Subject: small servo motor for our packaging axes

We make drives and motors for builders of packaging and assembly machines, and we want to add a compact AC servo motor with a 55 mm flange. Customers use it on feeders and small spindles that start and stop all day. We expect to sell 20,000 a year.

It must hold 0.85 Nm at stall, give 0.6 Nm at 6000 rpm (0.38 kW) and reach 3.4 Nm for short peaks. Our drive runs from 400 V mains, with a DC link of up to 600 V, and supplies 7.5 A at the peak. It reads a resolver and a KTY84 winding sensor. No brake is needed. The shaft end carries 150 N across its middle and 50 N along it either way, and bearings should last 10,000 hours at full speed under that load.

The mounting is fixed: flange 55 mm square, spigot 40 j6 by 2.5 mm, four M5 screws with 10 mm washers on a 63 mm circle, plain shaft end 9 k6 by 20 mm. The motor is bolted to a metal machine plate in still air at up to 40 °C, and must meet IP64. Behind the flange there is room for 185 mm of length and 60 mm square, with 85 mm above the shaft's axis on the cable side; only a cable connection led to the side may stand out further. Mass is at most 2 kg.

Our cables end in M23 plugs, one for power and one for signals. The fitter must be able to lead each cable along the motor or to either side. A failed resolver must be replaceable without drawing the rotor.

Works cost should stay under €130, tooling apart. We can pay for tooling if it lowers the piece price. We have a press shop, machining, grinding, plastics moulding, sheet-metal work, welding, winding and painting, and regular suppliers of castings, forgings, extrusions, sintered parts, rubber, electronics and standard parts.

**Design reasoning**

**What the duty asks of the motor**

The worst cases are heat at stall, 3.4 Nm at 7.5 A, and 150 N at 10 mm ahead of the flange. The peak needs at least 3.4 / 7.5 = 0.45 Nm/A. The M5 heads limit the body at its corners more than the 60 mm square does.

**Filling the square between four screw heads**

| Choice | Taken | Alternative | Why the alternative loses |
|---|---|---|---|
| Outer wall | Square steel stack with recessed corners | Round stack in a 3 mm aluminium tube | Clear of the M5 heads, the tube is about 54 mm across. With 3.4 mm of back iron its slots end at radius 20.6 instead of 21.5, so they are 17 % shallower, and it adds a piece |
| Winding | Ready-wound coils pushed onto a star from outside | Needle winding in a one-piece sheet | The needle's path leaves a fill of about 45 % instead of 73 %, and stall loss rises from 58 to about 95 W |
| Poles, with nine slots | Six | Four, or eight | Four put 1.9 T in the back iron. Eight need 400 Hz and pull the rotor to one side |
| Resolver's place | Own housing behind the rear bearing | Inside, ahead of that bearing | It is shorter, but the rotor must come out to change it |

**Torque from 50 mm of iron**

Each pole carries 0.85 T x 29.5 x 50 mm / 3 = 0.42 mWb, with the gap's flux density an estimate. Half of it crosses the narrowest back iron, 3.4 mm beside a tie hole, at about 1.3 T. The teeth are 5.2 mm wide and see about 1.45 T.

Three coils of 78 turns in series make a phase. The magnets' offset rows cost a factor of 0.966. The torque constant is 3/√2 x 3 x 234 x 0.866 x 0.966 x 0.42 mWb = 0.523 Nm/A cold; I expect 0.492 hot. Stall then takes 1.73 A and the peak current gives 3.7 Nm. At 6000 rpm the motor generates about 190 V between phases.

A phase is 234 turns of 0.138 m in 0.4 mm wire, 4.4 Ω cold and about 6.5 Ω at 140 °C. Stall loss is 3 x 1.73² x 6.5 = 58 W. The four sides, about 0.033 m², shed only some 24 W at 60 K, so the machine plate must take the rest.

The yoke is heated to 190 °C, which opens it by 0.09 mm, and dropped over the wound star. Cold, it grips the tooth tips by 0.03 mm on the diameter. Film liners insulate the slots, and moulded arches hold the end turns 4 mm off the iron.

**Magnets at 6000 rpm**

Twelve NdFeB arcs, 3 mm thick, sit in two rows offset by 10° against cogging. Each pulls outward with 0.0059 kg x 0.013 m x 628² = 30 N. A 0.2 mm glass bandage carries that at about 6 MPa and leaves a 0.5 mm running gap. Brass discs at both ends are drilled for balance.

**Shaft and bearings**

The bearing centres are 92 mm apart and the load hangs 20 mm ahead of the front one, which takes 150 x 112 / 92 = 183 N. The rear one takes 33 N. With preload and thrust, the front 6001 sees an equivalent load of about 310 N: (5100 / 310)³ million turns is about 12,000 h. A 6000 there would give about 9,000 h.

The front bearing locates the rotor both ways. The rear 6000 slides in its seat against a wave washer of 58 to 72 N, which takes up heat growth. An O-ring keeps its outer ring from creeping.

At its root the 9 mm shaft end sees 21 MPa of bending and 24 MPa of torsion. Tripled for the sharp corner there, they combine to about 140 MPa, below C45's fatigue strength of some 250 MPa.

**Pieces and processes**

At 20,000 a year dies and moulds pay, and the cost limit favours castings that need machining only at seats, threads and joints.

| Pieces | Material | Process and what it asks |
|---|---|---|
| Two shields, feedback housing | Aluminium A380 | Die-cast with draft and 0.5 mm stock; turned, drilled, tapped |
| Rear cover | A380 | Die-cast to size, tumbled |
| Yoke, end and star sheets, 0.5 mm | Electrical steel M400-50A | Stamped from varnished strip, bonded |
| Rotor sheets, 1 mm | Steel DC01 | Stamped; steady flux needs no thin sheet |
| Bearing retainer | Spring steel | Stamped, blackened |
| Seal disc | Stainless steel 430 | Stamped |
| Shaft | C45 | Turned, knurled, ground at the fits |
| Balancing discs; spacer | Brass C360; 11SMnPb30 | Turned from bar |
| Bobbins and bobbin ends | PPS-GF40 V0 | Moulded, straight pull |
| Slot liners | PEN film | Die-cut, creased hot |
| Cover gasket | FKM | Die-cut |
| Connection board | FR4, four layers | Etched |

**Holding it together and keeping water out**

Four M3 x 90 screws run from the rear shield through the stack into 10.5 mm of thread in the front shield. At about 2 kN each, friction holds some 30 Nm against the 3.4 Nm peak. Two spring pins clock the stack and earth its outer sheets.

O-rings in face grooves, squeezed 25 %, seal the stack inside the screw circle. The resolver housing has its own O-ring and the cover a flat gasket. At the shaft a thin disc leaves a 0.25 mm gap ahead of the bearing's contact seals. I choose this over a lip seal, which would rub and heat at 6000 rpm.

**Two cables that can turn**

Bearings, resolver, M23 receptacles, plugs and magnets are bought. The receptacles swivel 270° and stand 23 mm apart across the motor and 32.5 mm along it. Power can leave forward or, where the machine plate is in the way, rearward at 10° to the axis. Signals can leave rearward, and both to either side.

The connection board links the nine coils and carries the phase socket below the power connector. The winding sensor's wires run in a closed, stiff sleeve past the live parts into the resolver housing. Each neck holds one open turn of lead, as slack for plugging and swivelling. There are no hoses.

**Assembly and service**

1. Push the coils onto the star, shrink the yoke on, solder the board, fit the sensor and impregnate.
2. Build and balance the rotor, then press on the rear bearing.
3. Clamp the front bearing in its shield and press both onto the shaft.
4. Gauge the stator and pick shims for the bearing spring and the resolver.
5. Lower the stator and rear shield over the rotor on a guide, because the magnets pull, and tighten the tie screws.
6. Add the resolver housing, connectors and spacer, then the resolver. Turn its stator to zero, clamp it and close the cover.

To change the resolver, take off the cover, its plug and three clamps, and pull its rotor off the tolerance ring. The new one is pressed on with the motor off the machine and the shaft end on an anvil, so that no bearing takes the force.

**Check against the brief**

The model below doesn't yet keep plugs that are led rearward within the room behind the flange. The buyer's answers on the plugs are needed before the dies are cut.

- **0.85 Nm at stall, 0.6 Nm at 6000 rpm (0.38 kW), 40 °C:** to be tested. The loss at stall is 58 W, where 72 turns a coil would lose 63 W, and I estimate a rise of up to 100 K on a metal plate. That brings the winding near 140 °C, which is too high for PET film and PBT over years. The liners are therefore PEN film and the bobbins glass-filled PPS, which both stand 155 °C but cost more. At the worst standstill angle one phase alone takes 2 x 1.73² x 6.5 = 39 W, so its hot spot must be worked out, and the board's temperature too, as FR4 is commonly rated for 130 °C. At 0.6 Nm the copper loses 29 W; the iron loss at 300 Hz is still to be calculated.
- **3.4 Nm at 7.5 A:** to be tested; 3.7 Nm estimated. With 72 turns a coil it would be 3.4 Nm, no margin. The 78 turns raise the fill from 68 to 73 % and need a trial coil to show that they fit. The peak is only 8 % over, on an estimated flux density, so it must be measured on a hot motor.
- **400 V drive, 600 V link:** 190 V generated with 78 turns leaves room at full speed; insulation to be tested.
- **Resolver and KTY84:** met, both on the signal connector.
- **Shaft loads, 10,000 h:** about 12,000 h by fatigue; grease life to be tested.
- **Mounting and shaft end:** met in size, with a 55 mm flange, 40 x 2.5 mm spigot, 63 mm circle and 9 x 20 mm shaft end. The 10 mm washers clear the front shield's cast recesses by only 0.08 mm, less than a casting may vary, so these must be deepened.
- **Length 185 mm:** met by the motor itself, 152 mm with screw heads and 165 mm with the signal connector turned rearward; missed by a cable plug on that connector, which would pass 185 mm. Question to the buyer: is there room for it behind the motor? If not, both connectors' places have to be worked out anew.
- **60 mm square, 85 mm above the axis:** met by the motor itself, 55 mm and 74.5 mm. Turned to the side, a connector reaches 48.5 mm from the axis, which the brief allows. Missed by a power plug led rearward at 10°, which also leaves the square. Question to the buyer: may it stand out there? Otherwise the power connector must move.
- **2 kg:** met, 1.8 kg.
- **IP64:** to be tested. The weak points are the shaft gap and the cover gasket, which is only 1.4 mm wide outside the cover's stops. If they leak, the shaft needs a lip seal and the gasket a wider rim.
- **Cable directions:** met to either side; rearward only if the buyer has the room asked about above. Neither connector can face the other, and one may have to turn away to let the other pass.
- **Resolver replacement:** reachable with the rotor in place; the pull-off force is to be tested.
- **€130:** not costed; the sum of piece prices and labour is needed before release. The stack as outer wall, the cast housings and the stamped sheets serve it.

The cover's stops are small: a full 1.2 kN of screw preload on one would be 226 MPa, above A380's yield. The gasket takes part of it, but how much isn't shown. The stops must grow, or the tightening torque must keep each below about 0.85 kN, its load at yield; that torque needs testing.

design.py (build123d, millimetres) builds the pieces and their assembly, and ends with product, the parts list, where each made piece names the folder of its shop programs. Its other words: bodies: what moves as one, the first standing still; joins: how the copies of a body hold; joints: a tree, each at 0 in the pose drawn; after: joints that move first; holds_by: the pair that keeps a setting, or hand, or load; flexible: thin and springy; stops: copies that meet at the end of a range; cables: drawn only; order: each copy with the way it comes from, and how far; show: about six seconds of the product at work; stands: false if it is held, hung or bolted down; mounted: what a wall, door or bench holds; in_place: wound, tied or threaded where it sits; carries: the load of its use; yearly: how many are made in a year; spec: the ratings, loads, sizes and flows of such a product; drives: what moves each axis; tools: tool points with their payload. Part 1 of 3:

FILE: design.py
"""Compact AC servo motor: 55 mm flange, six poles, resolver, 0.85 Nm at stall, 6000 rpm."""
import math

from build123d import *

# The motor lies along x with its mounting face at x = 0. Pieces on the axis are built along their own z, with y up.

# ---- Frame
FRAME = 55
HALF = FRAME / 2
ARM, RECESS_R, EDGE_R = 18, 4.2, 1.5  # half a flat side; the corner recesses clear the heads of the M5 mounting screws
FRONT_RECESS = (17.3, 5)  # deeper in the front shield, for washers ISO 7089 5
SEAM_BEVEL_L, SEAM_BEVEL = 0.8, 20  # the shields' edges beside the stack: length and degrees
FRONT_L, STACK_L, REAR_L, HOUSING_L = 26, 54, 33, 32
GASKET_T, COVER_T, SQUEEZE = 1, 4, 0.2  # flat gaskets are squeezed by this share
PAD_H, PAD_R = 33.5, 2.5  # connector pads, above the axis
DRAFT, LONG_DRAFT, CORE_DRAFT, STOCK = 1, 0.7, 2, 0.5  # die castings: degrees outside, on long walls and inside; metal left for machining
BOLT_U, BOLT_V = 14.3, 24  # tie screws, cover screws and stack pins: along a flat side, and out from the axis
M25_CLEAR, M3_CLEAR, M3_HEAD, DOWEL_D, DOWEL_L, DOWEL_IN = 2.7, 3.4, 5.5, 2, 8, 4
DOWEL_HOLE, DOWEL_SLIP = (DOWEL_D, DOWEL_IN + 0.5), (DOWEL_D + 0.2, DOWEL_L - DOWEL_IN + 0.5)  # diameter and depth
STACK_PIN_D, STACK_PIN_L, STACK_PIN_OUT = 3, 36, 4  # a spring pin from each shield, tight in 64 sheets: the two clock the stack and earth every sheet
STACK_PIN_HOLE = (STACK_PIN_D, STACK_PIN_OUT + 0.8)
LEAD_IN, SINK, ROOT_R = 0.3, 0.2, 1  # chamfers on seats and on holes; radius in cast corners
TAP_DRILL = {2.5: 2.05, 3: 2.5}
ROOM_D = 46.2  # room for the end turns
PILOT_D, PILOT_L = 48, 1.5  # the shields' spigots in the stack
SEAL_CORD, SEAL_GAP = 1, 0.8  # O-rings between the housings
STACK_GROOVE_W, STACK_GROOVE_DEPTH = 1.5, 0.75  # in each shield's face, round its spigot: 25 % squeeze whatever the sheets measure
STACK_GROOVE_D = PILOT_D + 0.1
SHIM_T = 0.5  # shims DIN 988, picked from 0.2 to 0.8 by the measured stack: they hold the preload and the resolver's place within 0.1

FLANGE_T, FLANGE_R, FLANGE_PARTING, FLANGE_BEVEL = 9.5, 3, 3, 6
SPIGOT_D, SPIGOT_H = 40, 2.5
MOUNT_PCD, MOUNT_D = 63, 5.8
MOUTH_D, MOUTH_Z = 31, 0  # the stepped recess round the shaft
DISC_D, DISC_T, DISC_Z = 27, 0.5, -2
LIP_D = 24
FRONT_BEARING, FRONT_BEARING_Z = (12, 28, 8), -6  # 6001: bore, outside, width; its front face
FRONT_SEAT_D = FRONT_BEARING[1] - 0.01  # M7
SEAL_DISC = (FRONT_BEARING[0] + 0.4, DISC_D - 0.1)  # bore and outside: a gap seal round the shaft
RETAINER_D, RETAINER_T, RETAINER_PCD, RETAINER_SPRING = 43, 1.2, 36, 0.2  # its screws dish it by 0.2, which clamps the outer ring with about 1 kN
FRONT_WALL, FRONT_HUB_D, HUB_FACE_D, RIB_T = 5, 35, 44.4, 3
FRONT_HUB_Z = FRONT_BEARING_Z - FRONT_BEARING[2] + RETAINER_SPRING
TIE_L = 90
# Tapped holes: thread, its depth, the depth drilled
TIE_TAP, HOUSING_TAP, COVER_TAP, EARTH_TAP = (3, 12, 14), (3, 7.5, 9), (3, 6.5, 8), (3, 7, 8.5)
PAD_TAP, CLAMP_TAP, RETAINER_TAP, CENTRE_TAP = (2.5, 5, 6.4), (2.5, 6, 7.3), (2.5, 5.5, 6.8), (3, 9, 12)

# ---- Rear shield, from the stack's rear face
NOTCH_L, NOTCH_R = 7.5, 3.3  # notches for the tie screws' heads
REAR_BEARING, REAR_BEARING_Z = (10, 26, 8), -18  # 6000; its front face
WAVE_H, WAVE_FREE, WAVE_T, WAVE_D, WAVE_BORE = 2, 3, 0.35, 25.4, 19.4  # 65 N/mm: 58 to 72 N with its shim
CREEP_GROOVE_D, CREEP_GROOVE_W = 27.6, 1.3  # an O-ring keeps the sliding outer ring from creeping round
CREEP_RING_Z = REAR_BEARING_Z - REAR_BEARING[2] / 2
REAR_HUB_D, REAR_HUB_Z, REAR_FLOOR_Z, TAIL_HOLE_D = 32, -17, -27, 19
WEB_T, WEB_R, WEB_Z = 6, 19.5, -20  # six webs round the hub take the screws
JOINT_D, JOINT_L, JOINT_SEAL_D, SEAM = 46.6, 2, 44, 0.15  # the feedback housing's spigot
HOUSING_SCREW_ANGLES, EARTH_ANGLE, HOUSING_DOWEL_ANGLE, SENSOR_HOLE_ANGLE = (90, 210, 330), 30, 270, 110
# The pad is cored out from the rear: pockets (middle, width, height, floor), and a groove in the far side (from x, y0, y1)
REAR_POCKETS = [((-5.6, 28.4), 6, 6, -5), ((-13.4, 29.5), 5, 4.2, -7), ((9, 28.6), 18, 5.6, -29.5)]
REAR_GROOVE, POCKET_FLOOR = (23.2, 17.6, 25.4), 4
CORNER_CORES, CORNER_CORE_D, CORNER_CORE_L = [(-23.3, 14), (23.3, -14)], 4, 12  # where a web meets a corner
LUG_T, TAB_W, TAB_L, LUG_TURN, LOCK_WASHER_T = 0.8, 2.8, 11.5, -8, 1  # the earth lug's tab, DIN 46244 2.8, points up the lead hole
EARTH_PLUG_FROM, EARTH_PLUG_L = 5.5, 11
SENSOR_HOLE_D, SENSOR_HOLE_R = 5, 19
LEAD_HOLE_W, LEAD_HOLE_R, LEAD_HOLE_Y = 19, 5, 15  # the cored way under each connector, down to this height

# ---- Feedback housing, from its front face
PAD_SHORT = 2  # the pad ends ahead of the cover
FEEDBACK_ROOM_D, HOUSING_FLOOR = 49, 1.5
RESOLVER_D, RESOLVER_L, RESOLVER_Z = 36.8, 16, -11  # size 15 resolver
RESOLVER_RIM, RESOLVER_BODY_D, RESOLVER_GAP_D, RESOLVER_BORE = 3, 33.5, 20.4, 9.52
WINDING_DS, WINDING_L = (21.4, 31.5), 3  # its potted end turns
POST_ANGLES, POST_W, POST_INNER_D, POST_FACE_D, CLAMP_R = (30, 150, 270), 7, 34, 47.7, 20.6
POST_LAND_D, POST_RELIEF = 44.6, 0.3  # each servo clamp bears on the post's outer land and on the resolver's rim
CLAMP_D, CLAMP_T, CLAMP_WASHER_D, CLAMP_WASHER_T = 7.2, 2, 6, 0.5
RESOLVER_SOCKET_ANGLE, RESOLVER_NOTCH = 110, (2, 1.5)  # notches for the tools that set its zero: width and depth
HOUSING_POCKET = [(2.6, 26.4, 1.5), (15.6, 23, 1.5), (15.6, 31.6, 1.5), (2.6, 31.6, 1.5)]  # cores out the pad from the front
HOUSING_POCKET_L, HOUSING_CORE_L = 22, 8
COVER_WALL, COVER_RIM_D, COVER_STOP_D = 2.5, 44, 2.6  # four stops set the gasket's squeeze
COVER_STOP_AT, STOP_HOLE_D = (24.2, 9.5), 3  # a stop stands beside each screw and takes its preload; its hole in the gasket

# ---- Stator
SHEET, END_SHEETS, SLOTS = 0.5, 4, 9
CORE_L = STACK_L - 2 * END_SHEETS * SHEET
BORE_D, BRIDGE, BRIDGE_W = 30, 0.5, 1.8
SHOE_R, YOKE_R, TOOTH_R, TOOTH_W = 16.05, 21.5, 22.8, 5.2
TIP_GRIP, FLANK_PLAY = 0.015, 0.03  # a side. Shrink fit: the yoke goes on at 190 C, 0.09 wider, and cold it grips the teeth's tips
FILM, FILM_PLAY, FILM_OUT, FLAP_SHORT = 0.18, 0.06, 3, 0.6  # a liner is folded shut round each coil side, with a lap of 4, and stands 3 out of the core
BOBBIN_PLAY, STACK_PLAY = 0.1, 0.3  # along the stack: at its front face, and the mean of both ends
BOBBIN_WALL, BOBBIN_DRAFT, ARCH_H, ARCH_R = 0.9, 0.6, 4, 1  # each end of a coil lies over a moulded arch, 4 from the iron
CHEEK_R, CHEEK_W, CHEEK_H, HORN_W = 15.1, 9.2, 8.5, 4.6  # the inner cheek, and the outer horn that leads the yoke's pocket on
TERMINAL_D, TERMINAL_L, TERMINAL_IN, TERMINAL_R, TERMINAL_PITCH, TERMINAL_BLOCK_R = 1, 8, 3, 14.95, 5.3, 13.6
WIRE_D, TURNS = 0.4, 78  # 0.459 over grade 2 enamel: 73 % of the window of 17.6 mm2, which holds 80 turns
WRAP_DS, WRAP_L = (45.5, 44.5), 11  # tape between the end turns and each shield: inside, at the core and at its free edge
BOARD_BORE, BOARD_D, BOARD_T, BOARD_PLAY = 27.6, 44.6, 1.6, 0.2  # the rear bearing passes through the connection board
HEADER_ANGLE, HEADER_R, HEADER_PIN_D, HEADER_PITCH = 66, 19.3, 0.8, 3.96  # the phase socket faces up the lead hole
SENSOR_D, SENSOR_L, SENSOR_IN, STEM_D, STEM_L = 2.6, 10, 3, 4.4, 23  # the sensor's stiff sleeve carries its socket through both walls

# ---- Inner plugs. Socket: width, length, height; how deep the plug goes in, and how far it stands out
PHASE_SOCKET, RESOLVER_SOCKET, SENSOR_SOCKET = (12.4, 4.4, 5.5, 3.6, 5), (9.5, 4.2, 3.4, 3, 2.5), (3.6, 4, 2.4, 3, 3)
PHASE_SOCKET_R, RESOLVER_SOCKET_R, SIGNAL_PITCH = 21.3, 15.2, 1.25  # their mouths, from the axis

# ---- Rotor. Shaft end to IEC 60072: 9 k6 x 20, centre thread DIN 332 M3
END_D, END_L, END_CENTRE_D, TAIL_CENTRE_D = 9, 20, 4.4, 3
SHAFT_CLIP_GROOVE, SHAFT_CLIP_T = 11.5, 1  # DIN 471 12
COLLAR_D, CORE_SEAT_D, NECK_D, TAIL_D, PRESS = 16, 14, 13.5, 9.5, 0.04
K_FIT = 0.005  # the middle of k6 on the shaft end, and of k5 under the bearings
ROTOR_SHEET, ROTOR_CORE_D, ROTOR_RIB_W, ROTOR_RIB_H = 1, 22.6, 1.5, 1
POLES, MAGNET_D, MAGNET_EDGE, MAGNET_SKEW = 6, 28.6, 2.2, 10
INDEX_D = 1.2  # two holes, half the skew off a pole: on the press's pins, a pack that is turned over has the whole skew
BANDAGE_D, BALANCE_D, BALANCE_T, SPACER_D, RING_D, RING_L = 29, 28, 3, 13, 8.5, 12

# ---- Connectors: angled rotatable receptacles, thread M23 x 1
POWER_Z, SIGNAL_Z, CONNECTOR_OFFSET = -15.5, -15, 11.5  # along their pads, and off the centre line
POWER_HEADING, SIGNAL_HEADING, SWIVEL = -54, -65, 270
BASE_W, BASE_T, BASE_H, BASE_PITCH, BASE_R = 26.5, 3.5, 8, 21.5, 2.5
STOP_W, STOP_H, STOP_ANGLE = 4.5, 14.5, 18  # the stop lug on each base
BARREL_H, NECK_R, BODY_R, ROOF, ROOF_W = 26.5, 11.8, 12.5, 14, 10.5
CAP_FRONT, CAP_T, CAP_REAR, SKIRT = 20.5, 1, 14.1, 3
THREAD_D, THREAD_FROM, THREAD_TO, NOSE_D, MOUTH = 23, 23.5, 31.5, 21.6, 37
SIGNAL_THREAD, SIGNAL_BEAD, KEYWAY_W, KEYWAY_DEPTH = (25.2, 35.5), (23.2, 24.2), 2.4, 0.6  # the signal barrel's longer thread, the bead behind it, its keyway
INSERT_D, INSERT_FROM, PASSAGE_D, SWIVEL_D, SWIVEL_GROOVE_D = 20, 11, 15, 19, 17.5
BASE_GASKET_T, BASE_GASKET_W, SWIVEL_SEAL_Z = 0.6, 2, 5.5  # the gasket lies in a recess, and the base's metal bears on the pad
SWIVEL_SPRING, SWIVEL_SPRING_Z = (19.4, 22.4, 0.2), 7.3  # a wave ring presses elbow and base together: bore, outside, strip
POWER_FACE, POWER_TIP, POWER_RING, POWER_PIN_D, POWER_KEYS = 23, 34.5, 6, 2, (28, 190)
EARTH_AHEAD = 1.5  # the earth pin makes first and breaks last
SHROUD_FROM, POWER_CRIMP, CHAMBER_D = 6, (12, 20), 3.5  # each crimp lies 6 deep in its own chamber: 6.6 of creepage to the shell
EARTH_SPRING_ANGLE, EARTH_SPRING_Z, EARTH_SPRING_W, EARTH_SPRING_T = 252, 14, 2, 0.3  # from the earth pin to the shell, between the empty chambers
SIGNAL_FACE, SIGNAL_TIP, SIGNAL_RINGS, SIGNAL_PIN_D = 26, 31, (6, 2.6), 1
SIGNAL_CRIMP = (8, INSERT_FROM)
SLEEVE_T, SLEEVE_L = 0.5, 17  # it lines each elbow's neck

# ---- Labels
LABEL_T, RATING_LABEL, STOCK_LABEL = 0.1, (40, 28, 1), (30, 20, 2)
RATING_AT, STOCK_AT = -52, (-43, 21)

# ---- Places along the motor
STACK_X = -FRONT_L
CORE_X = STACK_X - END_SHEETS * SHEET
CORE_MID = CORE_X - CORE_L / 2
COIL_MID = CORE_MID - STACK_PLAY + BOBBIN_PLAY  # the bobbins lie against the star's front face; the stack's tolerance goes to the rear
REAR_X = STACK_X - STACK_L
HOUSING_X = REAR_X - REAR_L
GASKET_X = HOUSING_X - HOUSING_L
COVER_X = GASKET_X - GASKET_T * (1 - SQUEEZE)
COLLAR_X = FRONT_BEARING_Z - FRONT_BEARING[2]
REAR_BEARING_X = REAR_X + REAR_BEARING_Z
SPACER_X = REAR_BEARING_X - REAR_BEARING[2]
RESOLVER_X = HOUSING_X + RESOLVER_Z
TAIL_X = RESOLVER_X - RESOLVER_L - 1
SEAT_FLOOR_Z = REAR_BEARING_Z - REAR_BEARING[2] - WAVE_H - SHIM_T
POST_Z = RESOLVER_Z - RESOLVER_RIM
POST_TOP = POST_Z + POST_RELIEF
RING_X = RESOLVER_X - (RESOLVER_L + RING_L) / 2
BOARD_X = CORE_X - CORE_L - WRAP_L
STEM_X = BOARD_X - BOARD_T

UP, DOWN = (Align.CENTER, Align.CENTER, Align.MIN), (Align.CENTER, Align.CENTER, Align.MAX)
FLIP = Rot(180, 0, 0)


def polar(radius, angle):
    return radius * math.cos(math.radians(angle)), radius * math.sin(math.radians(angle))


def turned(points, angle):
    """Points (x, y, ...) turned about the axis."""
    c, s = polar(1, angle)
    return [(x * c - y * s, x * s + y * c, *rest) for x, y, *rest in points]


def around(points, count):
    """Points repeated evenly round the axis."""
    return [p for k in range(count) for p in turned(points, 360 * k / count)]


TIE_HOLES = around([(-BOLT_U, BOLT_V)], 4)
PIN_HOLES = around([(BOLT_U, BOLT_V)], 4)  # pilots of the die; two take the stack pins
FRONT_PIN, REAR_PIN = PIN_HOLES[0], PIN_HOLES[2]
RETAINER_SCREWS = around([(RETAINER_PCD / 2, 0)], 4)
INDEX_HOLES = around([polar((CORE_SEAT_D + ROTOR_CORE_D) / 4, MAGNET_SKEW / 2)], 2)
COVER_HOLES = [(sx * BOLT_V, sy * BOLT_U) for sx in (-1, 1) for sy in (-1, 1)]
COVER_STOPS = [(sx * COVER_STOP_AT[0], sy * COVER_STOP_AT[1]) for sx in (-1, 1) for sy in (-1, 1)]
GASKET_RELIEFS = turned(COVER_HOLES, 90)  # holes that soften the gasket where it is wide and has no screw
MOUNT_HOLES = around([polar(MOUNT_PCD / 2, 45)], 4)
HOUSING_SCREWS = [polar(WEB_R, a) for a in HOUSING_SCREW_ANGLES]
HOUSING_DOWEL, EARTH_SCREW, SENSOR_HOLE = polar(WEB_R, HOUSING_DOWEL_ANGLE), polar(WEB_R, EARTH_ANGLE), polar(SENSOR_HOLE_R, SENSOR_HOLE_ANGLE)
CLAMP_SCREWS = [polar(CLAMP_R, a) for a in POST_ANGLES]
BASE_HOLES = around([(BASE_PITCH / 2, BASE_PITCH / 2)], 4)
TOOTH_ANGLES = [90 + 360 * k / SLOTS for k in range(SLOTS)]
TERMINALS = [turned([(TERMINAL_R, side * TERMINAL_PITCH / 2) for side in (1, -1)], a) for a in TOOTH_ANGLES]  # each coil's start and finish
HEADER_PINS = turned([(HEADER_R, k * HEADER_PITCH) for k in (1, 0, -1)], HEADER_ANGLE)  # U, V, W
PHASES = [(50, 290, 170), (10, 250, 130), (330, 210, 90)]  # the teeth of U, V and W, from the socket to the star point
POWER_CAVITIES = [(0, 0)] + [polar(POWER_RING, 72 * k) for k in range(5)]  # earth, U, V, W and two for a brake
SIGNAL_CAVITIES = [polar(SIGNAL_RINGS[0], 110 + 40 * k) for k in range(9)] + [polar(SIGNAL_RINGS[1], 30 + 120 * k) for k in range(3)]
POWER_PINS = POWER_CAVITIES[:4]
SIGNAL_PINS = [SIGNAL_CAVITIES[n - 1] for n in (1, 2, 11, 12, 10, 7, 8, 9)]


# ---------------------------------------------------------------- Outlines: corners as (x, y, radius)
def frame_corners(half=HALF, pad_side=0, recess=(ARM, RECESS_R)):
    """The square with recessed corners. With pad_side, the top rises to a pad that fills the recess on that side."""
    arm, radius = recess
    corners = around([(half, arm, EDGE_R), (arm, arm, radius), (arm, half, EDGE_R)], 4)
    if pad_side:
        top = PAD_H + 1.4 * STOCK
        corners = [(half, top, PAD_R), (-ARM, top, PAD_R)] + corners[4:]
    return corners if pad_side >= 0 else [(-x, y, r) for x, y, r in reversed(corners)]


def yoke_bore_corners():
    """Nine flats for the coils, each with a pocket for its tooth."""
    flat, pocket = YOKE_R * math.tan(math.pi / SLOTS), TOOTH_W / 2 + FLANK_PLAY
    floor = TOOTH_R - TIP_GRIP
    return around([(pocket, YOKE_R, 0.25), (pocket, floor, 0.25), (-pocket, floor, 0.25), (-pocket, YOKE_R, 0.25), (-flat, YOKE_R, 0.5)], SLOTS)


def star_corners():
    """Nine teeth, whose shoes are joined by thin bridges."""
    w, root = TOOTH_W / 2, BORE_D / 2 + BRIDGE
    shoe = SHOE_R * math.tan(math.pi / SLOTS) - BRIDGE_W / 2 / math.cos(math.pi / SLOTS)
    bridge = turned([(BRIDGE_W / 2, root, 0.3), (-BRIDGE_W / 2, root, 0.3)], 180 / SLOTS)
    tooth = [(shoe, SHOE_R, 0.3), (w, SHOE_R, 0.1), (w, TOOTH_R, 0.3), (-w, TOOTH_R, 0.3), (-w, SHOE_R, 0.1), (-shoe, SHOE_R, 0.3)]
    return around(tooth + bridge, SLOTS)


def rotor_corners():
    """A round core with six ribs, which place the magnets."""
    r, w = ROTOR_CORE_D / 2, ROTOR_RIB_W / 2
    foot, half = math.sqrt(r * r - w * w), math.pi / POLES - math.asin(w / r)
    rib = turned([(foot, -w, 0), (r + ROTOR_RIB_H, -w, 0.5), (r + ROTOR_RIB_H, w, 0.5), (foot, w, 0)], 180 / POLES)
    return around([(r / math.cos(half), 0, r - 0.05), *rib], POLES)


def outline(corners):
    with BuildSketch() as sketch:
        with BuildLine():
            FilletPolyline([c[:2] for c in corners], radius=[c[2] for c in corners], close=True)
        make_face()
    face = sketch.face()
    return face if face.normal_at().Z > 0 else -face


def backward(corners, z):
    """An outline at z that faces the rear, to extrude that way with draft."""
    return Pos(0, 0, z) * FLIP * outline([(x, -y, r) for x, y, r in reversed(corners)])


def section(points):
    """Half a section to revolve about z, from points (diameter, z) or (diameter, z, corner radius)."""
    with BuildSketch(Plane.XZ) as sketch:
        with BuildLine():
            Polyline([(p[0] / 2, p[1]) for p in points], close=True)
        make_face()
        for d, z, radius in (p for p in points if len(p) == 3):
            fillet(sketch.vertices().sort_by_distance((d / 2, z))[0], radius)
    return sketch.sketch


def drafted(d, depth, angle=CORE_DRAFT):
    """A diameter after that depth of draft; a negative depth widens it."""
    return d - 2 * depth * math.tan(math.radians(angle))


def pad_plane(side, z):
    """A connector's seat on its casting: z up, x toward the shaft end."""
    return Plane(origin=(side * CONNECTOR_OFFSET, PAD_H, z), x_dir=(0, 0, 1), z_dir=(0, 1, 0))


def blind_hole(d, depth, mouth=None):
    """A drilled hole down from z = 0, with its 140 degree point and a countersunk mouth."""
    sink = mouth or d + 2 * SINK
    with BuildPart() as hole:
        revolve(section([(0, 0.1), (sink + 0.2, 0.1), (d, (d - sink) / 2), (d, -depth), (0, -depth - d / 2 * math.tan(math.radians(20)))]), Axis.Z)
    return hole.part


def tapped_hole(d, thread, drilled):
    with BuildPart() as hole:
        add(blind_hole(TAP_DRILL[d], drilled, d + 2 * SINK))
        Cylinder(d / 2, thread, align=DOWN)
    return hole.part


# ---------------------------------------------------------------- Die castings
def front_shield_casting():
    flange, end = around([(HALF, HALF, FLANGE_R)], 4), -FRONT_L - PILOT_L - STOCK
    with BuildPart() as casting:
        extrude(backward(flange, -FLANGE_PARTING), FLANGE_T - FLANGE_PARTING, taper=DRAFT)
        fillet(casting.faces().sort_by(Axis.Z)[0].edges(), ROOT_R)
        extrude(Pos(0, 0, -FLANGE_PARTING) * outline(flange), FLANGE_PARTING + STOCK, taper=FLANGE_BEVEL)
        with BuildPart():
            extrude(backward(frame_corners(recess=FRONT_RECESS), -FLANGE_PARTING), FRONT_L + STOCK - FLANGE_PARTING, taper=DRAFT)
            flats = drafted(FRAME, FRONT_L - SEAM_BEVEL_L - FLANGE_PARTING, DRAFT)
            with BuildSketch(Plane.XY.reverse()):
                Rectangle(*[drafted(flats, SEAM_BEVEL_L - FRONT_L, SEAM_BEVEL)] * 2)
            extrude(amount=FRONT_L + 1, taper=SEAM_BEVEL, mode=Mode.INTERSECT)
        spigot, boss = SPIGOT_D + 2 * STOCK, PILOT_D + 2 * STOCK
        revolve(section([(0, 0), (drafted(spigot, -3), 0), (spigot, SPIGOT_H + STOCK), (0, SPIGOT_H + STOCK)]), Axis.Z)
        revolve(section([(0, -FRONT_L), (drafted(boss, -2), -FRONT_L), (boss, end), (0, end)]), Axis.Z)
        # room for the end turns, round the bearing hub, and the cored bore
        hub_z = FRONT_HUB_Z - STOCK
        revolve(section([(0, end), (ROOM_D, end), (drafted(ROOM_D, -FRONT_WALL - end), -FRONT_WALL, ROOT_R), (drafted(FRONT_HUB_D, hub_z + FRONT_WALL), -FRONT_WALL, ROOT_R),
                         (FRONT_HUB_D, hub_z), (0, hub_z)]), Axis.Z, mode=Mode.SUBTRACT)
        for width, first, short in ((WEB_T + 0.5, 0, 0), (RIB_T, 45, 1.5)):  # four webs for the retainer's screws, and four ribs
            with BuildSketch(Plane.XY.offset(-FRONT_WALL + 0.5).reverse()):
                with PolarLocations((FRONT_HUB_D + ROOM_D) / 4, 4, first):
                    Rectangle(8, width)
            extrude(amount=0.5 - FRONT_WALL - hub_z - short, taper=CORE_DRAFT)
        seat, lip, disc, mouth = (d - 2 * STOCK for d in (FRONT_BEARING[1], LIP_D, DISC_D, MOUTH_D))
        shoulder, top = FRONT_BEARING_Z - STOCK, SPIGOT_H + STOCK
        revolve(section([(0, hub_z), (seat + 0.4, hub_z), (seat - 0.4, shoulder, STOCK), (lip, shoulder), (lip + 0.3, DISC_Z + STOCK), (disc, DISC_Z + STOCK),
                         (disc + 0.2, MOUTH_Z + STOCK), (mouth, MOUTH_Z + STOCK), (mouth + 0.3, top), (0, top)]), Axis.Z, mode=Mode.SUBTRACT)
        with Locations([(*p, STOCK) for p in MOUNT_HOLES]):
            Cone(MOUNT_D / 2 - 0.7, MOUNT_D / 2 - 0.3, FLANGE_T + STOCK, align=DOWN, mode=Mode.SUBTRACT)
    return casting.part


def front_bore():
    """The turned inside of the front shield, from the hub to the spigot's face."""
    seat = FRONT_SEAT_D
    return [(seat + 1, FRONT_HUB_Z), (seat, FRONT_HUB_Z + 0.5),
            (seat, FRONT_BEARING_Z), (LIP_D, FRONT_BEARING_Z), (LIP_D, DISC_Z), (DISC_D, DISC_Z), (DISC_D, MOUTH_Z - LEAD_IN), (DISC_D + 2 * LEAD_IN, MOUTH_Z),
            (MOUTH_D, MOUTH_Z), (MOUTH_D, SPIGOT_H - LEAD_IN), (MOUTH_D + 2 * LEAD_IN, SPIGOT_H)]


def flange_spigot():
    return [(SPIGOT_D - 1, SPIGOT_H), (SPIGOT_D, SPIGOT_H - 0.5), (SPIGOT_D, 0)]


def pilot(face, way):
    """The turned spigot by which a shield sits in the stack, from its tip to the face."""
    tip, d = face + way * PILOT_L, PILOT_D - 0.04
    return [(d - 2 * LEAD_IN, tip), (d, tip - way * LEAD_IN), (d, face)]


def pilot_cut(face, way):
    """What is cut off a shield's stack end, with the groove for its O-ring."""
    tip, out, floor, outer = face + way * PILOT_L, 2 * FRAME, face - way * STACK_GROOVE_DEPTH, STACK_GROOVE_D + 2 * STACK_GROOVE_W
    groove = [(STACK_GROOVE_D, face), (STACK_GROOVE_D, floor), (outer, floor), (outer, face)]
    return section([(0, tip), *pilot(face, way), *groove, (out, face), (out, tip + way * 2), (0, tip + way * 2)])


def make_front_shield():
    with BuildPart() as shield:
        add(front_shield_casting())
        revolve(pilot_cut(-FRONT_L, -1), Axis.Z, mode=Mode.SUBTRACT)
        hub_face = [(0, FRONT_HUB_Z - 1), (HUB_FACE_D, FRONT_HUB_Z - 1), (HUB_FACE_D, FRONT_HUB_Z)]
        spigot = [*flange_spigot(), (2 * FRAME, 0), (2 * FRAME, SPIGOT_H + 1), (0, SPIGOT_H + 1)]
        revolve(section(hub_face + front_bore() + spigot), Axis.Z, mode=Mode.SUBTRACT)
        with Locations(MOUNT_HOLES):
            Cylinder(MOUNT_D / 2, FLANGE_T + 0.1, align=DOWN, mode=Mode.SUBTRACT)
        with Locations([Pos(*p, -FRONT_L) * FLIP for p in TIE_HOLES]):
            add(tapped_hole(*TIE_TAP), mode=Mode.SUBTRACT)
        with Locations([Pos(*p, FRONT_HUB_Z) * FLIP for p in RETAINER_SCREWS]):
            add(tapped_hole(*RETAINER_TAP), mode=Mode.SUBTRACT)
        with Locations(Pos(*FRONT_PIN, -FRONT_L) * FLIP):
            add(blind_hole(*STACK_PIN_HOLE), mode=Mode.SUBTRACT)
    return shield.part


def make_bearing_retainer():
    with BuildPart() as retainer:
        with BuildSketch():
            Circle(RETAINER_D / 2)
            Circle(LIP_D / 2, mode=Mode.SUBTRACT)
            with Locations(RETAINER_SCREWS):
                Circle(M25_CLEAR / 2, mode=Mode.SUBTRACT)
        extrude(amount=RETAINER_T)
    return retainer.part


def lead_hole(side, z):
    """The cored way from a connector's pad down into the room."""
    with BuildPart() as hole:
        with BuildSketch(pad_plane(side, z).offset(2 * STOCK).reverse()):
            RectangleRounded(LEAD_HOLE_W, LEAD_HOLE_W, LEAD_HOLE_R)
        extrude(amount=PAD_H + 2 * STOCK - LEAD_HOLE_Y, taper=CORE_DRAFT)
    return hole.part


def rear_room():
    top = PILOT_L + STOCK
    with BuildPart() as room:
        revolve(section([(0, top), (ROOM_D, top), (drafted(ROOM_D, top - REAR_FLOOR_Z, 1.5), REAR_FLOOR_Z, ROOT_R), (0, REAR_FLOOR_Z)]), Axis.Z)
    return room.part


def rear_shield_casting():
    top, end, hub_z = PILOT_L + STOCK, -REAR_L - STOCK, REAR_HUB_Z + STOCK
    with BuildPart() as casting:
        extrude(backward(frame_corners(pad_side=1), -SEAM_BEVEL_L), -SEAM_BEVEL_L - end, taper=LONG_DRAFT)
        for z in (-SEAM_BEVEL_L, STOCK):
            with BuildSketch(Plane.XY.offset(z)):
                add(outline(frame_corners(pad_side=1)))
                offset(amount=drafted(0, z + SEAM_BEVEL_L, SEAM_BEVEL) / 2)
        loft(ruled=True)
        boss = PILOT_D + 2 * STOCK
        revolve(section([(0, 0), (drafted(boss, -2), 0), (boss, top), (0, top)]), Axis.Z)
        # notches for the tie screws: three open into their recesses, the fourth into the groove under the pad
        u, v = BOLT_U - NOTCH_R - 0.2, BOLT_V - NOTCH_R - 0.2
        groove_x, groove_from, groove_to = REAR_GROOVE
        with BuildSketch(Plane.XY.offset(end)):
            with Locations([Rot(0, 0, 90 * k) * Pos(-u, v) for k in range(3)]):
                RectangleRounded(20, 20, NOTCH_R, align=(Align.MAX, Align.MIN))
            with Locations((v, u)):
                RectangleRounded(20, groove_to - u + 0.3, NOTCH_R, align=Align.MIN)
        extrude(amount=NOTCH_L + STOCK, taper=CORE_DRAFT, mode=Mode.SUBTRACT)
        for middle, width, height, floor in REAR_POCKETS:
            for z in (end, floor):
                with BuildSketch(Plane.XY.offset(z)), Locations(middle):
                    RectangleRounded(drafted(width, z - end, DRAFT), drafted(height, z - end, DRAFT), drafted(3.4, z - end, DRAFT) / 2)
            loft(ruled=True, mode=Mode.SUBTRACT)
        with BuildSketch(Plane.XY.offset(end)):
            with Locations((groove_x, groove_from)):
                RectangleRounded(20, groove_to - groove_from, 2, align=Align.MIN)
        extrude(amount=-end - POCKET_FLOOR, taper=DRAFT, mode=Mode.SUBTRACT)
        with Locations([(*p, end) for p in CORNER_CORES]):
            Cone(CORNER_CORE_D / 2, drafted(CORNER_CORE_D, CORNER_CORE_L) / 2, CORNER_CORE_L, align=UP, mode=Mode.SUBTRACT)
        add([rear_room(), lead_hole(1, POWER_Z)], mode=Mode.SUBTRACT)
        foot = drafted(REAR_HUB_D, REAR_FLOOR_Z - hub_z)
        revolve(section([(0, hub_z), (REAR_HUB_D, hub_z), (foot, REAR_FLOOR_Z, ROOT_R), (foot + 4, REAR_FLOOR_Z), (foot + 4, REAR_FLOOR_Z - 1), (0, REAR_FLOOR_Z - 1)]), Axis.Z)
        with BuildPart():
            with BuildSketch(Plane.XY.offset(REAR_FLOOR_Z)):
                with PolarLocations(WEB_R, 6, EARTH_ANGLE):
                    Rectangle(9, WEB_T + 0.5)
            extrude(amount=WEB_Z - REAR_FLOOR_Z, taper=CORE_DRAFT)
            add(rear_room(), mode=Mode.INTERSECT)
        seat, hole, joint = (d - 2 * STOCK for d in (REAR_BEARING[1], TAIL_HOLE_D, JOINT_D))
        floor, recess = SEAT_FLOOR_Z + STOCK, -REAR_L + JOINT_L - STOCK
        revolve(section([(0, hub_z), (seat + 0.4, hub_z), (seat - 0.4, floor, STOCK), (hole, floor), (hole + 0.3, recess), (joint, recess, STOCK), (joint + 0.2, end), (0, end)]),
                Axis.Z, mode=Mode.SUBTRACT)
    return casting.part


def rear_bore():
    """The turned inside of the rear shield, from the hub to the rear face."""
    seat, recess = REAR_BEARING[1] + 0.02, -REAR_L + JOINT_L
    return [(seat + 1, REAR_HUB_Z), (seat, REAR_HUB_Z - 0.5), (seat, SEAT_FLOOR_Z), (TAIL_HOLE_D, SEAT_FLOOR_Z), (TAIL_HOLE_D, recess),
            (JOINT_D, recess), (JOINT_D, -REAR_L + LEAD_IN), (JOINT_D + 2 * LEAD_IN, -REAR_L)]


def pad_holes(side, z):
    """Four tapped holes for a connector's flange."""
    return [pad_plane(side, z) * Pos(*p) * tapped_hole(*PAD_TAP) for p in BASE_HOLES]


def make_rear_shield():
    recess = -REAR_L + JOINT_L
    with BuildPart() as shield:
        add(rear_shield_casting())
        revolve(pilot_cut(0, 1), Axis.Z, mode=Mode.SUBTRACT)
        hub_face = [(0, REAR_HUB_Z + 1), (REAR_HUB_D + 1, REAR_HUB_Z + 1), (REAR_HUB_D + 1, REAR_HUB_Z)]
        revolve(section(hub_face + rear_bore() + [(2 * FRAME, -REAR_L), (2 * FRAME, -REAR_L - 1), (0, -REAR_L - 1)]), Axis.Z, mode=Mode.SUBTRACT)
        with Locations((0, 0, CREEP_RING_Z)):
            Cylinder(CREEP_GROOVE_D / 2, CREEP_GROOVE_W, mode=Mode.SUBTRACT)
        split(bisect_by=pad_plane(1, POWER_Z), keep=Keep.BOTTOM)
        add(pad_holes(1, POWER_Z), mode=Mode.SUBTRACT)
        with Locations(TIE_HOLES):
            Cylinder(M3_CLEAR / 2, REAR_L, align=DOWN, mode=Mode.SUBTRACT)
        with Locations(REAR_PIN):
            add(blind_hole(*STACK_PIN_HOLE), mode=Mode.SUBTRACT)
        with Locations((*EARTH_SCREW, WEB_Z)):
            add(tapped_hole(*EARTH_TAP), mode=Mode.SUBTRACT)
        with Locations([Pos(*p, recess) * FLIP for p in HOUSING_SCREWS]):
            add(tapped_hole(*HOUSING_TAP), mode=Mode.SUBTRACT)
        with Locations(Pos(*HOUSING_DOWEL, recess) * FLIP):
            add(blind_hole(*DOWEL_HOLE), mode=Mode.SUBTRACT)
        with Locations((*SENSOR_HOLE, recess)):
            Cylinder(SENSOR_HOLE_D / 2, REAR_FLOOR_Z - recess + 1.5, align=UP, mode=Mode.SUBTRACT)
    return shield.part


def feedback_room():
    end = -HOUSING_L - STOCK
    with BuildPart() as room:
        floor = drafted(FEEDBACK_ROOM_D, -HOUSING_FLOOR - end, 1.5)
        revolve(section([(0, end), (FEEDBACK_ROOM_D, end), (floor, -HOUSING_FLOOR, ROOT_R), (0, -HOUSING_FLOOR)]), Axis.Z)
    return room.part


def feedback_housing_casting():
    top, face, end = JOINT_L + STOCK, STOCK - SEAM, -HOUSING_L - STOCK
    with BuildPart() as casting:
        extrude(backward(frame_corners(), face), face - end, taper=LONG_DRAFT)
        extrude(backward(frame_corners(pad_side=-1), face), face + HOUSING_L - PAD_SHORT, taper=LONG_DRAFT)
        joint = JOINT_D + 2 * STOCK
        revolve(section([(0, 0), (drafted(joint, -2.5), 0), (joint, top), (0, top)]), Axis.Z)
        add([feedback_room(), lead_hole(-1, SIGNAL_Z)], mode=Mode.SUBTRACT)
        extrude(backward(HOUSING_POCKET, face), HOUSING_POCKET_L, taper=CORE_DRAFT, mode=Mode.SUBTRACT)
        with Locations((*CORNER_CORES[0], face)):
            Cone(drafted(CORNER_CORE_D, HOUSING_CORE_L) / 2, CORNER_CORE_D / 2, HOUSING_CORE_L, align=DOWN, mode=Mode.SUBTRACT)
        with BuildPart():  # three posts carry the resolver
            for angle in POST_ANGLES:
                inner, w = POST_INNER_D / 2 - 0.4, POST_W / 2 + 0.4
                post = turned([(inner, w, 1.5), (inner, -w, 1.5), (HALF, -w, 1.5), (HALF, w, 1.5)], angle)
                extrude(backward(post, -HOUSING_FLOOR), STOCK - POST_Z - HOUSING_FLOOR, taper=CORE_DRAFT)
            add(feedback_room(), mode=Mode.INTERSECT)
        with Locations((0, 0, top)):
            Cone(TAIL_HOLE_D / 2 - 0.3, TAIL_HOLE_D / 2 - STOCK, top + HOUSING_FLOOR, align=DOWN, mode=Mode.SUBTRACT)
    return casting.part


def housing_spigot():
    """The turned spigot of the feedback housing, with the rebate for its O-ring."""
    d, rebate = JOINT_D - 0.04, JOINT_SEAL_D
    return [(rebate, JOINT_L), (rebate, JOINT_L - SEAL_GAP), (d - 2 * LEAD_IN, JOINT_L - SEAL_GAP), (d, JOINT_L - SEAL_GAP - LEAD_IN), (d, -SEAM)]


def resolver_seat():
    d = RESOLVER_D + 0.02
    return [(POST_LAND_D, POST_Z), (POST_LAND_D, POST_TOP), (d + 2 * LEAD_IN, POST_TOP), (d, POST_TOP + LEAD_IN), (d, RESOLVER_Z)]


def make_feedback_housing():
    with BuildPart() as housing:
        add(feedback_housing_casting())
        revolve(section([(0, JOINT_L), *housing_spigot(), (2 * FRAME, -SEAM), (2 * FRAME, JOINT_L + 1), (0, JOINT_L + 1)]), Axis.Z, mode=Mode.SUBTRACT)
        revolve(section([(0, POST_Z - 1), (POST_FACE_D, POST_Z - 1), (POST_FACE_D, POST_Z), *resolver_seat(), (0, RESOLVER_Z)]), Axis.Z, mode=Mode.SUBTRACT)
        split(bisect_by=Plane.XY.offset(-HOUSING_L), keep=Keep.TOP)
        split(bisect_by=pad_plane(-1, SIGNAL_Z), keep=Keep.BOTTOM)
        add(pad_holes(-1, SIGNAL_Z), mode=Mode.SUBTRACT)
        with Locations((0, 0, JOINT_L)):
            for d, places in ((TAIL_HOLE_D, [(0, 0)]), (M3_CLEAR, HOUSING_SCREWS), (SENSOR_HOLE_D, [SENSOR_HOLE])):
                with Locations(places):
                    Cylinder(d / 2, JOINT_L + HOUSING_FLOOR + 0.5, align=DOWN, mode=Mode.SUBTRACT)
            with Locations(HOUSING_DOWEL):
                add(blind_hole(*DOWEL_SLIP), mode=Mode.SUBTRACT)
        with Locations([Pos(*p, POST_TOP) * FLIP for p in CLAMP_SCREWS]):
            add(tapped_hole(*CLAMP_TAP), mode=Mode.SUBTRACT)
        with Locations([Pos(*p, -HOUSING_L) * FLIP for p in COVER_HOLES]):
            add(tapped_hole(*COVER_TAP), mode=Mode.SUBTRACT)
    return housing.part


COVER_HALF = HALF - 0.3


def make_rear_cover():
    with BuildPart() as cover:
        extrude(backward(frame_corners(COVER_HALF), 0), COVER_T, taper=2 * DRAFT)
        fillet(cover.faces().sort_by(Axis.Z)[0].edges(), 0.6)
        Cone(COVER_RIM_D / 2 - 1, COVER_RIM_D / 2, COVER_T - COVER_WALL, align=DOWN, mode=Mode.SUBTRACT)
        with Locations(COVER_HOLES):
            Cone(M3_CLEAR / 2 - 0.05, M3_CLEAR / 2 + 0.1, COVER_T, align=DOWN, mode=Mode.SUBTRACT)
        with Locations(COVER_STOPS):
            Cone(COVER_STOP_D / 2 + 0.1, COVER_STOP_D / 2, GASKET_T * (1 - SQUEEZE), align=UP)
    return cover.part


def make_cover_gasket():
    with BuildPart() as gasket:
        with BuildSketch():
            add(outline(frame_corners(COVER_HALF - 0.1)))
            Circle(COVER_RIM_D / 2, mode=Mode.SUBTRACT)
            with Locations(COVER_HOLES + GASKET_RELIEFS):
                Circle(M3_CLEAR / 2, mode=Mode.SUBTRACT)
            with Locations(COVER_STOPS):
                Circle(STOP_HOLE_D / 2, mode=Mode.SUBTRACT)
        extrude(amount=GASKET_T)
    return gasket.part


# ---------------------------------------------------------------- Stator
def housing_sheet(opening):
    with BuildPart() as sheet:
        with BuildSketch():
            add(outline(frame_corners()))
            add(opening, mode=Mode.SUBTRACT)
            with Locations(TIE_HOLES):
                Circle(M3_CLEAR / 2, mode=Mode.SUBTRACT)
            with Locations(PIN_HOLES):
                Circle(STACK_PIN_D / 2, mode=Mode.SUBTRACT)
        extrude(amount=SHEET)
    return sheet.part


def make_yoke_lamination():
    return housing_sheet(outline(yoke_bore_corners()))


def make_end_lamination():
    return housing_sheet(Face(Wire.make_circle(PILOT_D / 2)))


def make_star_lamination():
    with BuildPart() as sheet:
        with BuildSketch():
            add(outline(star_corners()))
            Circle(BORE_D / 2, mode=Mode.SUBTRACT)
        extrude(amount=SHEET)
    return sheet.part


# A coil, its liners and its bobbin's two ends are built on the tooth that points along y.
SLOT_FROM, SLOT_TO, SLOT_SIDE = SHOE_R + FILM_PLAY, YOKE_R - FILM_PLAY, TOOTH_W / 2 + FILM_PLAY
COIL_FROM, COIL_TO, COIL_SIDE = SLOT_FROM + FILM, SLOT_TO - FILM, SLOT_SIDE + FILM
PASSAGE_L = CORE_L + 2 * STACK_PLAY
LINER_L, BOARD_SEAT = PASSAGE_L + 2 * FILM_OUT, WRAP_L - 2 * STACK_PLAY + BOBBIN_PLAY


def mid_slot(y, gap):
    """The point at y that lies this gap short of the slot's middle."""
    return y * math.tan(math.pi / SLOTS) - gap / math.cos(math.pi / SLOTS), y


def liner_line():
    """The middle of the film: down the inner flap, along shoe, tooth and yoke, and down the outer flap."""
    low, high, side = SLOT_FROM + FILM / 2, SLOT_TO - FILM / 2, SLOT_SIDE + FILM / 2
    outer, inner = FILM_PLAY + FILM / 2, FILM_PLAY + 1.6 * FILM
    return [mid_slot(high - FLAP_SHORT, inner), mid_slot(low, inner), (side, low), (side, high), mid_slot(high, outer), mid_slot(low + FLAP_SHORT, outer)]


def make_slot_liner():
    with BuildPart() as liner:
        with BuildSketch():
            with BuildLine() as line:
                FilletPolyline(liner_line(), radius=1.5 * FILM)
            trace(line.wire(), FILM)
        extrude(amount=LINER_L / 2, both=True)
    return liner.part


def make_coil():
    # the turns as one block
    with BuildPart() as coil:
        length = PASSAGE_L + 2 * ARCH_H
        for y in (COIL_FROM, COIL_TO):
            build = mid_slot(y, FILM_PLAY + 2.1 * FILM)[0] - COIL_SIDE
            with BuildSketch(Plane.XZ.offset(-y)):
                RectangleRounded(2 * (COIL_SIDE + build), length + 2 * build, ARCH_R + build)
        loft(ruled=True)
        with BuildSketch(Plane.XZ):
            RectangleRounded(2 * COIL_SIDE, length, ARCH_R)
        extrude(amount=-YOKE_R, mode=Mode.SUBTRACT)
        chamfer(coil.faces().filter_by(Axis.Y).edges(), FILM)
    return coil.part


def wrap_cone(extra, start=0):
    """What lies within the end wrap, or within its outside; z from this distance off the core."""
    return section([(0, -start), (WRAP_DS[0] + extra, -start), (WRAP_DS[1] + extra, WRAP_L - start), (0, WRAP_L - start)])


def make_end_wrap():
    with BuildPart() as wrap:
        revolve(wrap_cone(2 * FILM), Axis.Z)
        revolve(wrap_cone(0), Axis.Z, mode=Mode.SUBTRACT)
    return wrap.part


def upright(width, y0, y1, z0, z1):
    """A drafted wall of a bobbin's end."""
    with BuildPart() as wall:
        with BuildSketch(Plane.XY.offset(z0)), Locations((0, y0)):
            Rectangle(width, y1 - y0, align=(Align.CENTER, Align.MIN))
        extrude(amount=z1 - z0, taper=BOBBIN_DRAFT)
    return wall.part


def arch_hollow():
    return upright(2 * (SLOT_SIDE - BOBBIN_WALL), SLOT_FROM, SLOT_TO - BOBBIN_WALL, 0, ARCH_H - BOBBIN_WALL)


def bobbin_end(off_core, horn_h, cheek_from):
    """A hollow arch on the tooth's end, between a cheek and a horn; z points away from the core."""
    with BuildPart() as end:
        add(upright(2 * SLOT_SIDE, SLOT_FROM - BOBBIN_WALL / 2, SLOT_TO, 0, ARCH_H))
        fillet(end.edges().filter_by(Axis.Y).group_by(Axis.Z)[-1], ARCH_R)
        add(upright(CHEEK_W, cheek_from, SLOT_FROM, 0, CHEEK_H))
        with BuildPart():
            add(upright(HORN_W, COIL_TO, HALF, 0, horn_h))
            revolve(wrap_cone(0, off_core), Axis.Z, mode=Mode.INTERSECT)
        add(arch_hollow(), mode=Mode.SUBTRACT)
    return end.part


def make_bobbin_end():
    return bobbin_end(BOBBIN_PLAY, CHEEK_H, CHEEK_R)


def disc_room():
    """Under the terminals the cheek is thin, and clears the balancing disc."""
    return upright(2 * CHEEK_W, 0, CHEEK_R, 0, CHEEK_H - TERMINAL_IN - 1)


def bobbin_terminals():
    terminal = make_terminal_pin()
    return [Pos(side * TERMINAL_PITCH / 2, TERMINAL_R, CHEEK_H - TERMINAL_IN) * terminal for side in (1, -1)]


def make_bobbin():
    """The rear end: its horn carries the connection board, and two terminals are moulded into its cheek."""
    with BuildPart() as bobbin:
        add(bobbin_end(WRAP_L - BOARD_SEAT, BOARD_SEAT, TERMINAL_BLOCK_R))
        add(disc_room(), mode=Mode.SUBTRACT)
        add(bobbin_terminals(), mode=Mode.SUBTRACT)
        with Locations((0, SLOT_FROM, ARCH_H)):  # the start wire rises in this groove, clear of the later layers
            Box(2.5 * WIRE_D, 2 * WIRE_D, CHEEK_H, align=UP, mode=Mode.SUBTRACT)
    return bobbin.part


def plain_pin(d, length):
    with BuildPart() as rod:
        Cylinder(d / 2, length, align=UP)
        chamfer(rod.edges().filter_by(GeomType.CIRCLE), 0.2)
    return rod.part


def make_terminal_pin():
    """The plastic keys into its waist."""
    with BuildPart() as terminal:
        add(plain_pin(TERMINAL_D, TERMINAL_L))
        with Locations((0, 0, TERMINAL_IN / 3)):
            add(ring(0.7 * TERMINAL_D, 2 * TERMINAL_D, TERMINAL_IN / 3), mode=Mode.SUBTRACT)
    return terminal.part

def make_connection_board():
    """Its top faces the rear, so its y points down."""
    with BuildPart() as board:
        with BuildSketch():
            Circle(BOARD_D / 2)
            for d, places in ((BOARD_BORE - BOARD_PLAY, [(0, 0)]), (TERMINAL_D, sum(TERMINALS, [])), (HEADER_PIN_D, HEADER_PINS), (SENSOR_D, [SENSOR_HOLE])):
                with Locations([(x, -y) for x, y in places]):
                    Circle((d + BOARD_PLAY) / 2, mode=Mode.SUBTRACT)
        extrude(amount=BOARD_T)
    return board.part


def make_winding_sensor():
    with BuildPart() as sensor:
        Cylinder(SENSOR_D / 2, SENSOR_L, align=UP)
        fillet(sensor.edges().sort_by(Axis.Z)[-1], 1)
    return sensor.part


def make_sensor_sleeve():
    return ring(SENSOR_D + 0.1, STEM_D, STEM_L)


# Sockets and plugs: the mouth lies at z = 0, the plug comes from +z, and y points away from the socket's seat. Contacts are left out
def plug_nose(socket, play):
    """One bevelled corner is the key."""
    width, _, height, depth, _ = socket
    with BuildPart() as nose:
        Box(width - 1 - play, height - 1 - play, depth, align=DOWN)
        chamfer(nose.edges().filter_by(Axis.Z).group_by(Axis.Y)[-1].sort_by(Axis.X)[-1], height / 5)
    return nose.part


def make_plug(socket):
    width, _, height, _, out = socket
    with BuildPart() as plug:
        add(plug_nose(socket, 0))
        chamfer(plug.faces().sort_by(Axis.Z)[0].edges(), 0.2)
        Box(width - 0.4, height - 0.4, out, align=UP)
    return plug.part


def make_socket(socket):
    width, length, height, _, _ = socket
    with BuildPart() as housing:
        Box(width, height, length, align=DOWN)
        add(plug_nose(socket, -0.04), mode=Mode.SUBTRACT)
    return housing.part


def make_phase_socket():
    with BuildPart() as socket:
        add(make_socket(PHASE_SOCKET))
        with BuildSketch(Plane.XZ.offset(PHASE_SOCKET[2] / 2)), Locations((0, HEADER_R - PHASE_SOCKET_R)), GridLocations(HEADER_PITCH, 0, 3, 1):
            Circle(HEADER_PIN_D / 2)
        extrude(amount=BOARD_T + 0.6)
    return socket.part


def make_sensor_socket():
    with BuildPart() as socket:
        Cylinder(STEM_D / 2, SENSOR_SOCKET[1], align=DOWN)
        chamfer(socket.edges().sort_by(Axis.Z)[-1], LEAD_IN)
        Cylinder(SENSOR_D / 2, SENSOR_SOCKET[1] + SENSOR_IN, align=DOWN)
        add(plug_nose(SENSOR_SOCKET, -0.04), mode=Mode.SUBTRACT)
    return socket.part


def film(size, thickness):
    with BuildPart() as sheet:
        with BuildSketch():
            RectangleRounded(*size)
        extrude(amount=thickness)
    return sheet.part


# ---------------------------------------------------------------- Rotor
DISC_SEAT_X, CORE_SEAT_END_X = CORE_X + BALANCE_T, CORE_X - CORE_L - BALANCE_T - 1
CLIP_GROOVE_X = (FRONT_BEARING_Z + SHAFT_CLIP_T, FRONT_BEARING_Z - 0.1)  # the groove's spare width lies under the bearing, so the clip leaves it no float
TAIL_END_X = RESOLVER_X + SHIM_T
RING_GROOVE_X = (RING_X + RING_L + 0.15, RING_X - 0.15)  # the lands on both sides centre the resolver's rotor


def shaft_front(stock=0):
    """From the drive end to the front balancing disc's seat, as (diameter, z); the fits may carry stock for grinding."""
    end, seat, c = END_D + K_FIT + stock, FRONT_BEARING[0] + K_FIT + stock, LEAD_IN
    nose, collar = FRONT_BEARING[0] - 0.1, COLLAR_D - 0.2
    return [(end - 1.2, END_L), (end, END_L - 0.6), (end, 0), (nose - 2 * c, 0), (nose, -c), (nose, FRONT_BEARING_Z + 1), (seat, FRONT_BEARING_Z), (seat, COLLAR_X),
            (collar - 2 * c, COLLAR_X), (collar, COLLAR_X - c), (collar, DISC_SEAT_X + 1), (COLLAR_D + PRESS, DISC_SEAT_X)]


def shaft_rear(stock=0):
    """From the tail to the core's shoulder."""
    tail, seat, core, c = TAIL_D + stock, REAR_BEARING[0] + K_FIT + stock, CORE_SEAT_D + PRESS, LEAD_IN
    slip = REAR_BEARING[0] - 0.06
    return [(tail - 1, TAIL_X), (tail, TAIL_X + 0.5), (tail, TAIL_END_X), (slip, TAIL_END_X + 0.5), (slip, SPACER_X - 0.5),
            (seat, SPACER_X), (seat, REAR_BEARING_X), (NECK_D - 2 * c, REAR_BEARING_X), (NECK_D, REAR_BEARING_X + c), (NECK_D, CORE_SEAT_END_X - 1),
            (core, CORE_SEAT_END_X), (core, CORE_X), (COLLAR_D + PRESS - 2 * c, CORE_X), (COLLAR_D + PRESS, CORE_X + c)]


def make_shaft():
    with BuildPart() as shaft:
        revolve(section([(0, END_L), *shaft_front(), *reversed(shaft_rear()), (0, TAIL_X)]), Axis.Z)
        for d, (front, rear) in ((SHAFT_CLIP_GROOVE, CLIP_GROOVE_X), (RING_D, RING_GROOVE_X)):
            revolve(section([(d, front), (d, rear), (COLLAR_D, rear), (COLLAR_D, front)]), Axis.Z, mode=Mode.SUBTRACT)
        with Locations((0, 0, END_L)):
            add(tapped_hole(*CENTRE_TAP), mode=Mode.SUBTRACT)
        # 60 degree centres for grinding
        for d, z, inward in ((END_CENTRE_D, END_L, -1), (TAIL_CENTRE_D, TAIL_X, 1)):
            revolve(section([(0, z), (d, z), (0, z + inward * d / 2 * math.sqrt(3))]), Axis.Z, mode=Mode.SUBTRACT)
    return shaft.part


def make_rotor_lamination():
    with BuildPart() as sheet:
        with BuildSketch():
            add(outline(rotor_corners()))
            Circle(CORE_SEAT_D / 2, mode=Mode.SUBTRACT)
            with Locations(INDEX_HOLES):
                Circle(INDEX_D / 2, mode=Mode.SUBTRACT)
        extrude(amount=ROTOR_SHEET)
    return sheet.part


def make_magnet():
    inner, outer = ROTOR_CORE_D / 2 + 0.03, MAGNET_D / 2
    span = 180 / POLES - math.degrees((ROTOR_RIB_W / 2 + 0.1) / inner)
    with BuildPart() as magnet:
        with BuildSketch():
            with BuildLine():
                ThreePointArc(polar(inner, -span), (inner, 0), polar(inner, span))
                ThreePointArc(polar(outer, -span / 2), (outer, 0), polar(outer, span / 2))
                for s in (-1, 1):  # thin edges lessen the cogging
                    Polyline(polar(inner, s * span), polar(inner + MAGNET_EDGE, s * span), polar(outer, s * span / 2))
            make_face()
        extrude(amount=CORE_L / 2)
    return magnet.part


def ring(bore, outside, length, edge=0):
    with BuildPart() as part:
        Cylinder(outside / 2, length, align=UP)
        Cylinder(bore / 2, length, align=UP, mode=Mode.SUBTRACT)
        if edge:
            chamfer(part.edges().filter_by(GeomType.CIRCLE), edge)
    return part.part


def make_bandage():
    return ring(MAGNET_D, BANDAGE_D, CORE_L)


def make_balancing_disc():
    return ring(CORE_SEAT_D, BALANCE_D, BALANCE_T, LEAD_IN)


def make_front_balancing_disc():
    return ring(COLLAR_D, BALANCE_D, BALANCE_T, LEAD_IN)


def make_spacer():
    return ring(REAR_BEARING[0], SPACER_D, SPACER_X - SHIM_T - RESOLVER_X, LEAD_IN)


def make_spacer_shim():
    return ring(REAR_BEARING[0], 16, SHIM_T)


def make_spring_shim():
    return ring(TAIL_HOLE_D, REAR_BEARING[1] - 0.1, SHIM_T)


def make_seal_disc():
    return ring(*SEAL_DISC, DISC_T)


def make_tolerance_ring():
    with BuildPart() as band:
        add(ring(RING_D, RING_D + 0.4, RING_L))
        with Locations((0, 0, 2)):
            add(ring(RING_D, RESOLVER_BORE, RING_L - 4))  # the waves as one band, squeezed by the resolver's rotor
        Box(RING_D, 0.8, RING_L, align=(Align.MIN, Align.CENTER, Align.MIN), mode=Mode.SUBTRACT)
    return band.part


# ---------------------------------------------------------------- Bearings, resolver and standard parts
def make_inner_ring(bearing):
    bore, _, width = bearing
    d, mid = bore + 5.1, width / 2
    with BuildPart() as inner:
        revolve(section([(bore, 0, 0.3), (d, 0), (d, mid - 1.8), (d - 1.6, mid - 0.8), (d - 1.6, mid + 0.8), (d, mid + 1.8), (d, width), (bore, width, 0.3)]), Axis.Z)
    return inner.part


def make_outer_ring(bearing):
    bore, outside, width = bearing
    lip, rim, mid = bore + 5.16, outside - 4.5, width / 2
    balls = [(lip, mid + 1.8), (lip - 1.6, mid + 0.8), (lip - 1.6, mid - 0.8), (lip, mid - 1.8)]  # balls and seals as one band
    with BuildPart() as outer:
        revolve(section([(lip, 0.3), (rim, 0.3), (rim, 0), (outside, 0, 0.3), (outside, width, 0.3), (rim, width), (rim, width - 0.3), (lip, width - 0.3), *balls]), Axis.Z)
    return outer.part


def circlip(bore, outside, shift, lug_r, gap, thickness):
    """A tapered ring, open at +x, with two eyes for the pliers; shift moves the edge that is free of the groove."""
    with BuildPart() as clip:
        with BuildSketch():
            with Locations((min(shift, 0), 0)):
                Circle(outside / 2)
            with Locations((max(shift, 0), 0)):
                Circle(bore / 2, mode=Mode.SUBTRACT)
            eyes = [polar(lug_r, s * gap) for s in (-1, 1)]
            with Locations(eyes):
                Circle(1.7)
                Circle(0.85, mode=Mode.SUBTRACT)
            Polygon((0, 0), polar(outside, -gap / 4), polar(outside, gap / 4), align=None, mode=Mode.SUBTRACT)
        extrude(amount=thickness)
    return clip.part


def make_shaft_circlip():
    return circlip(SHAFT_CLIP_GROOVE, 14.8, -0.45, 7.5, 17, SHAFT_CLIP_T)
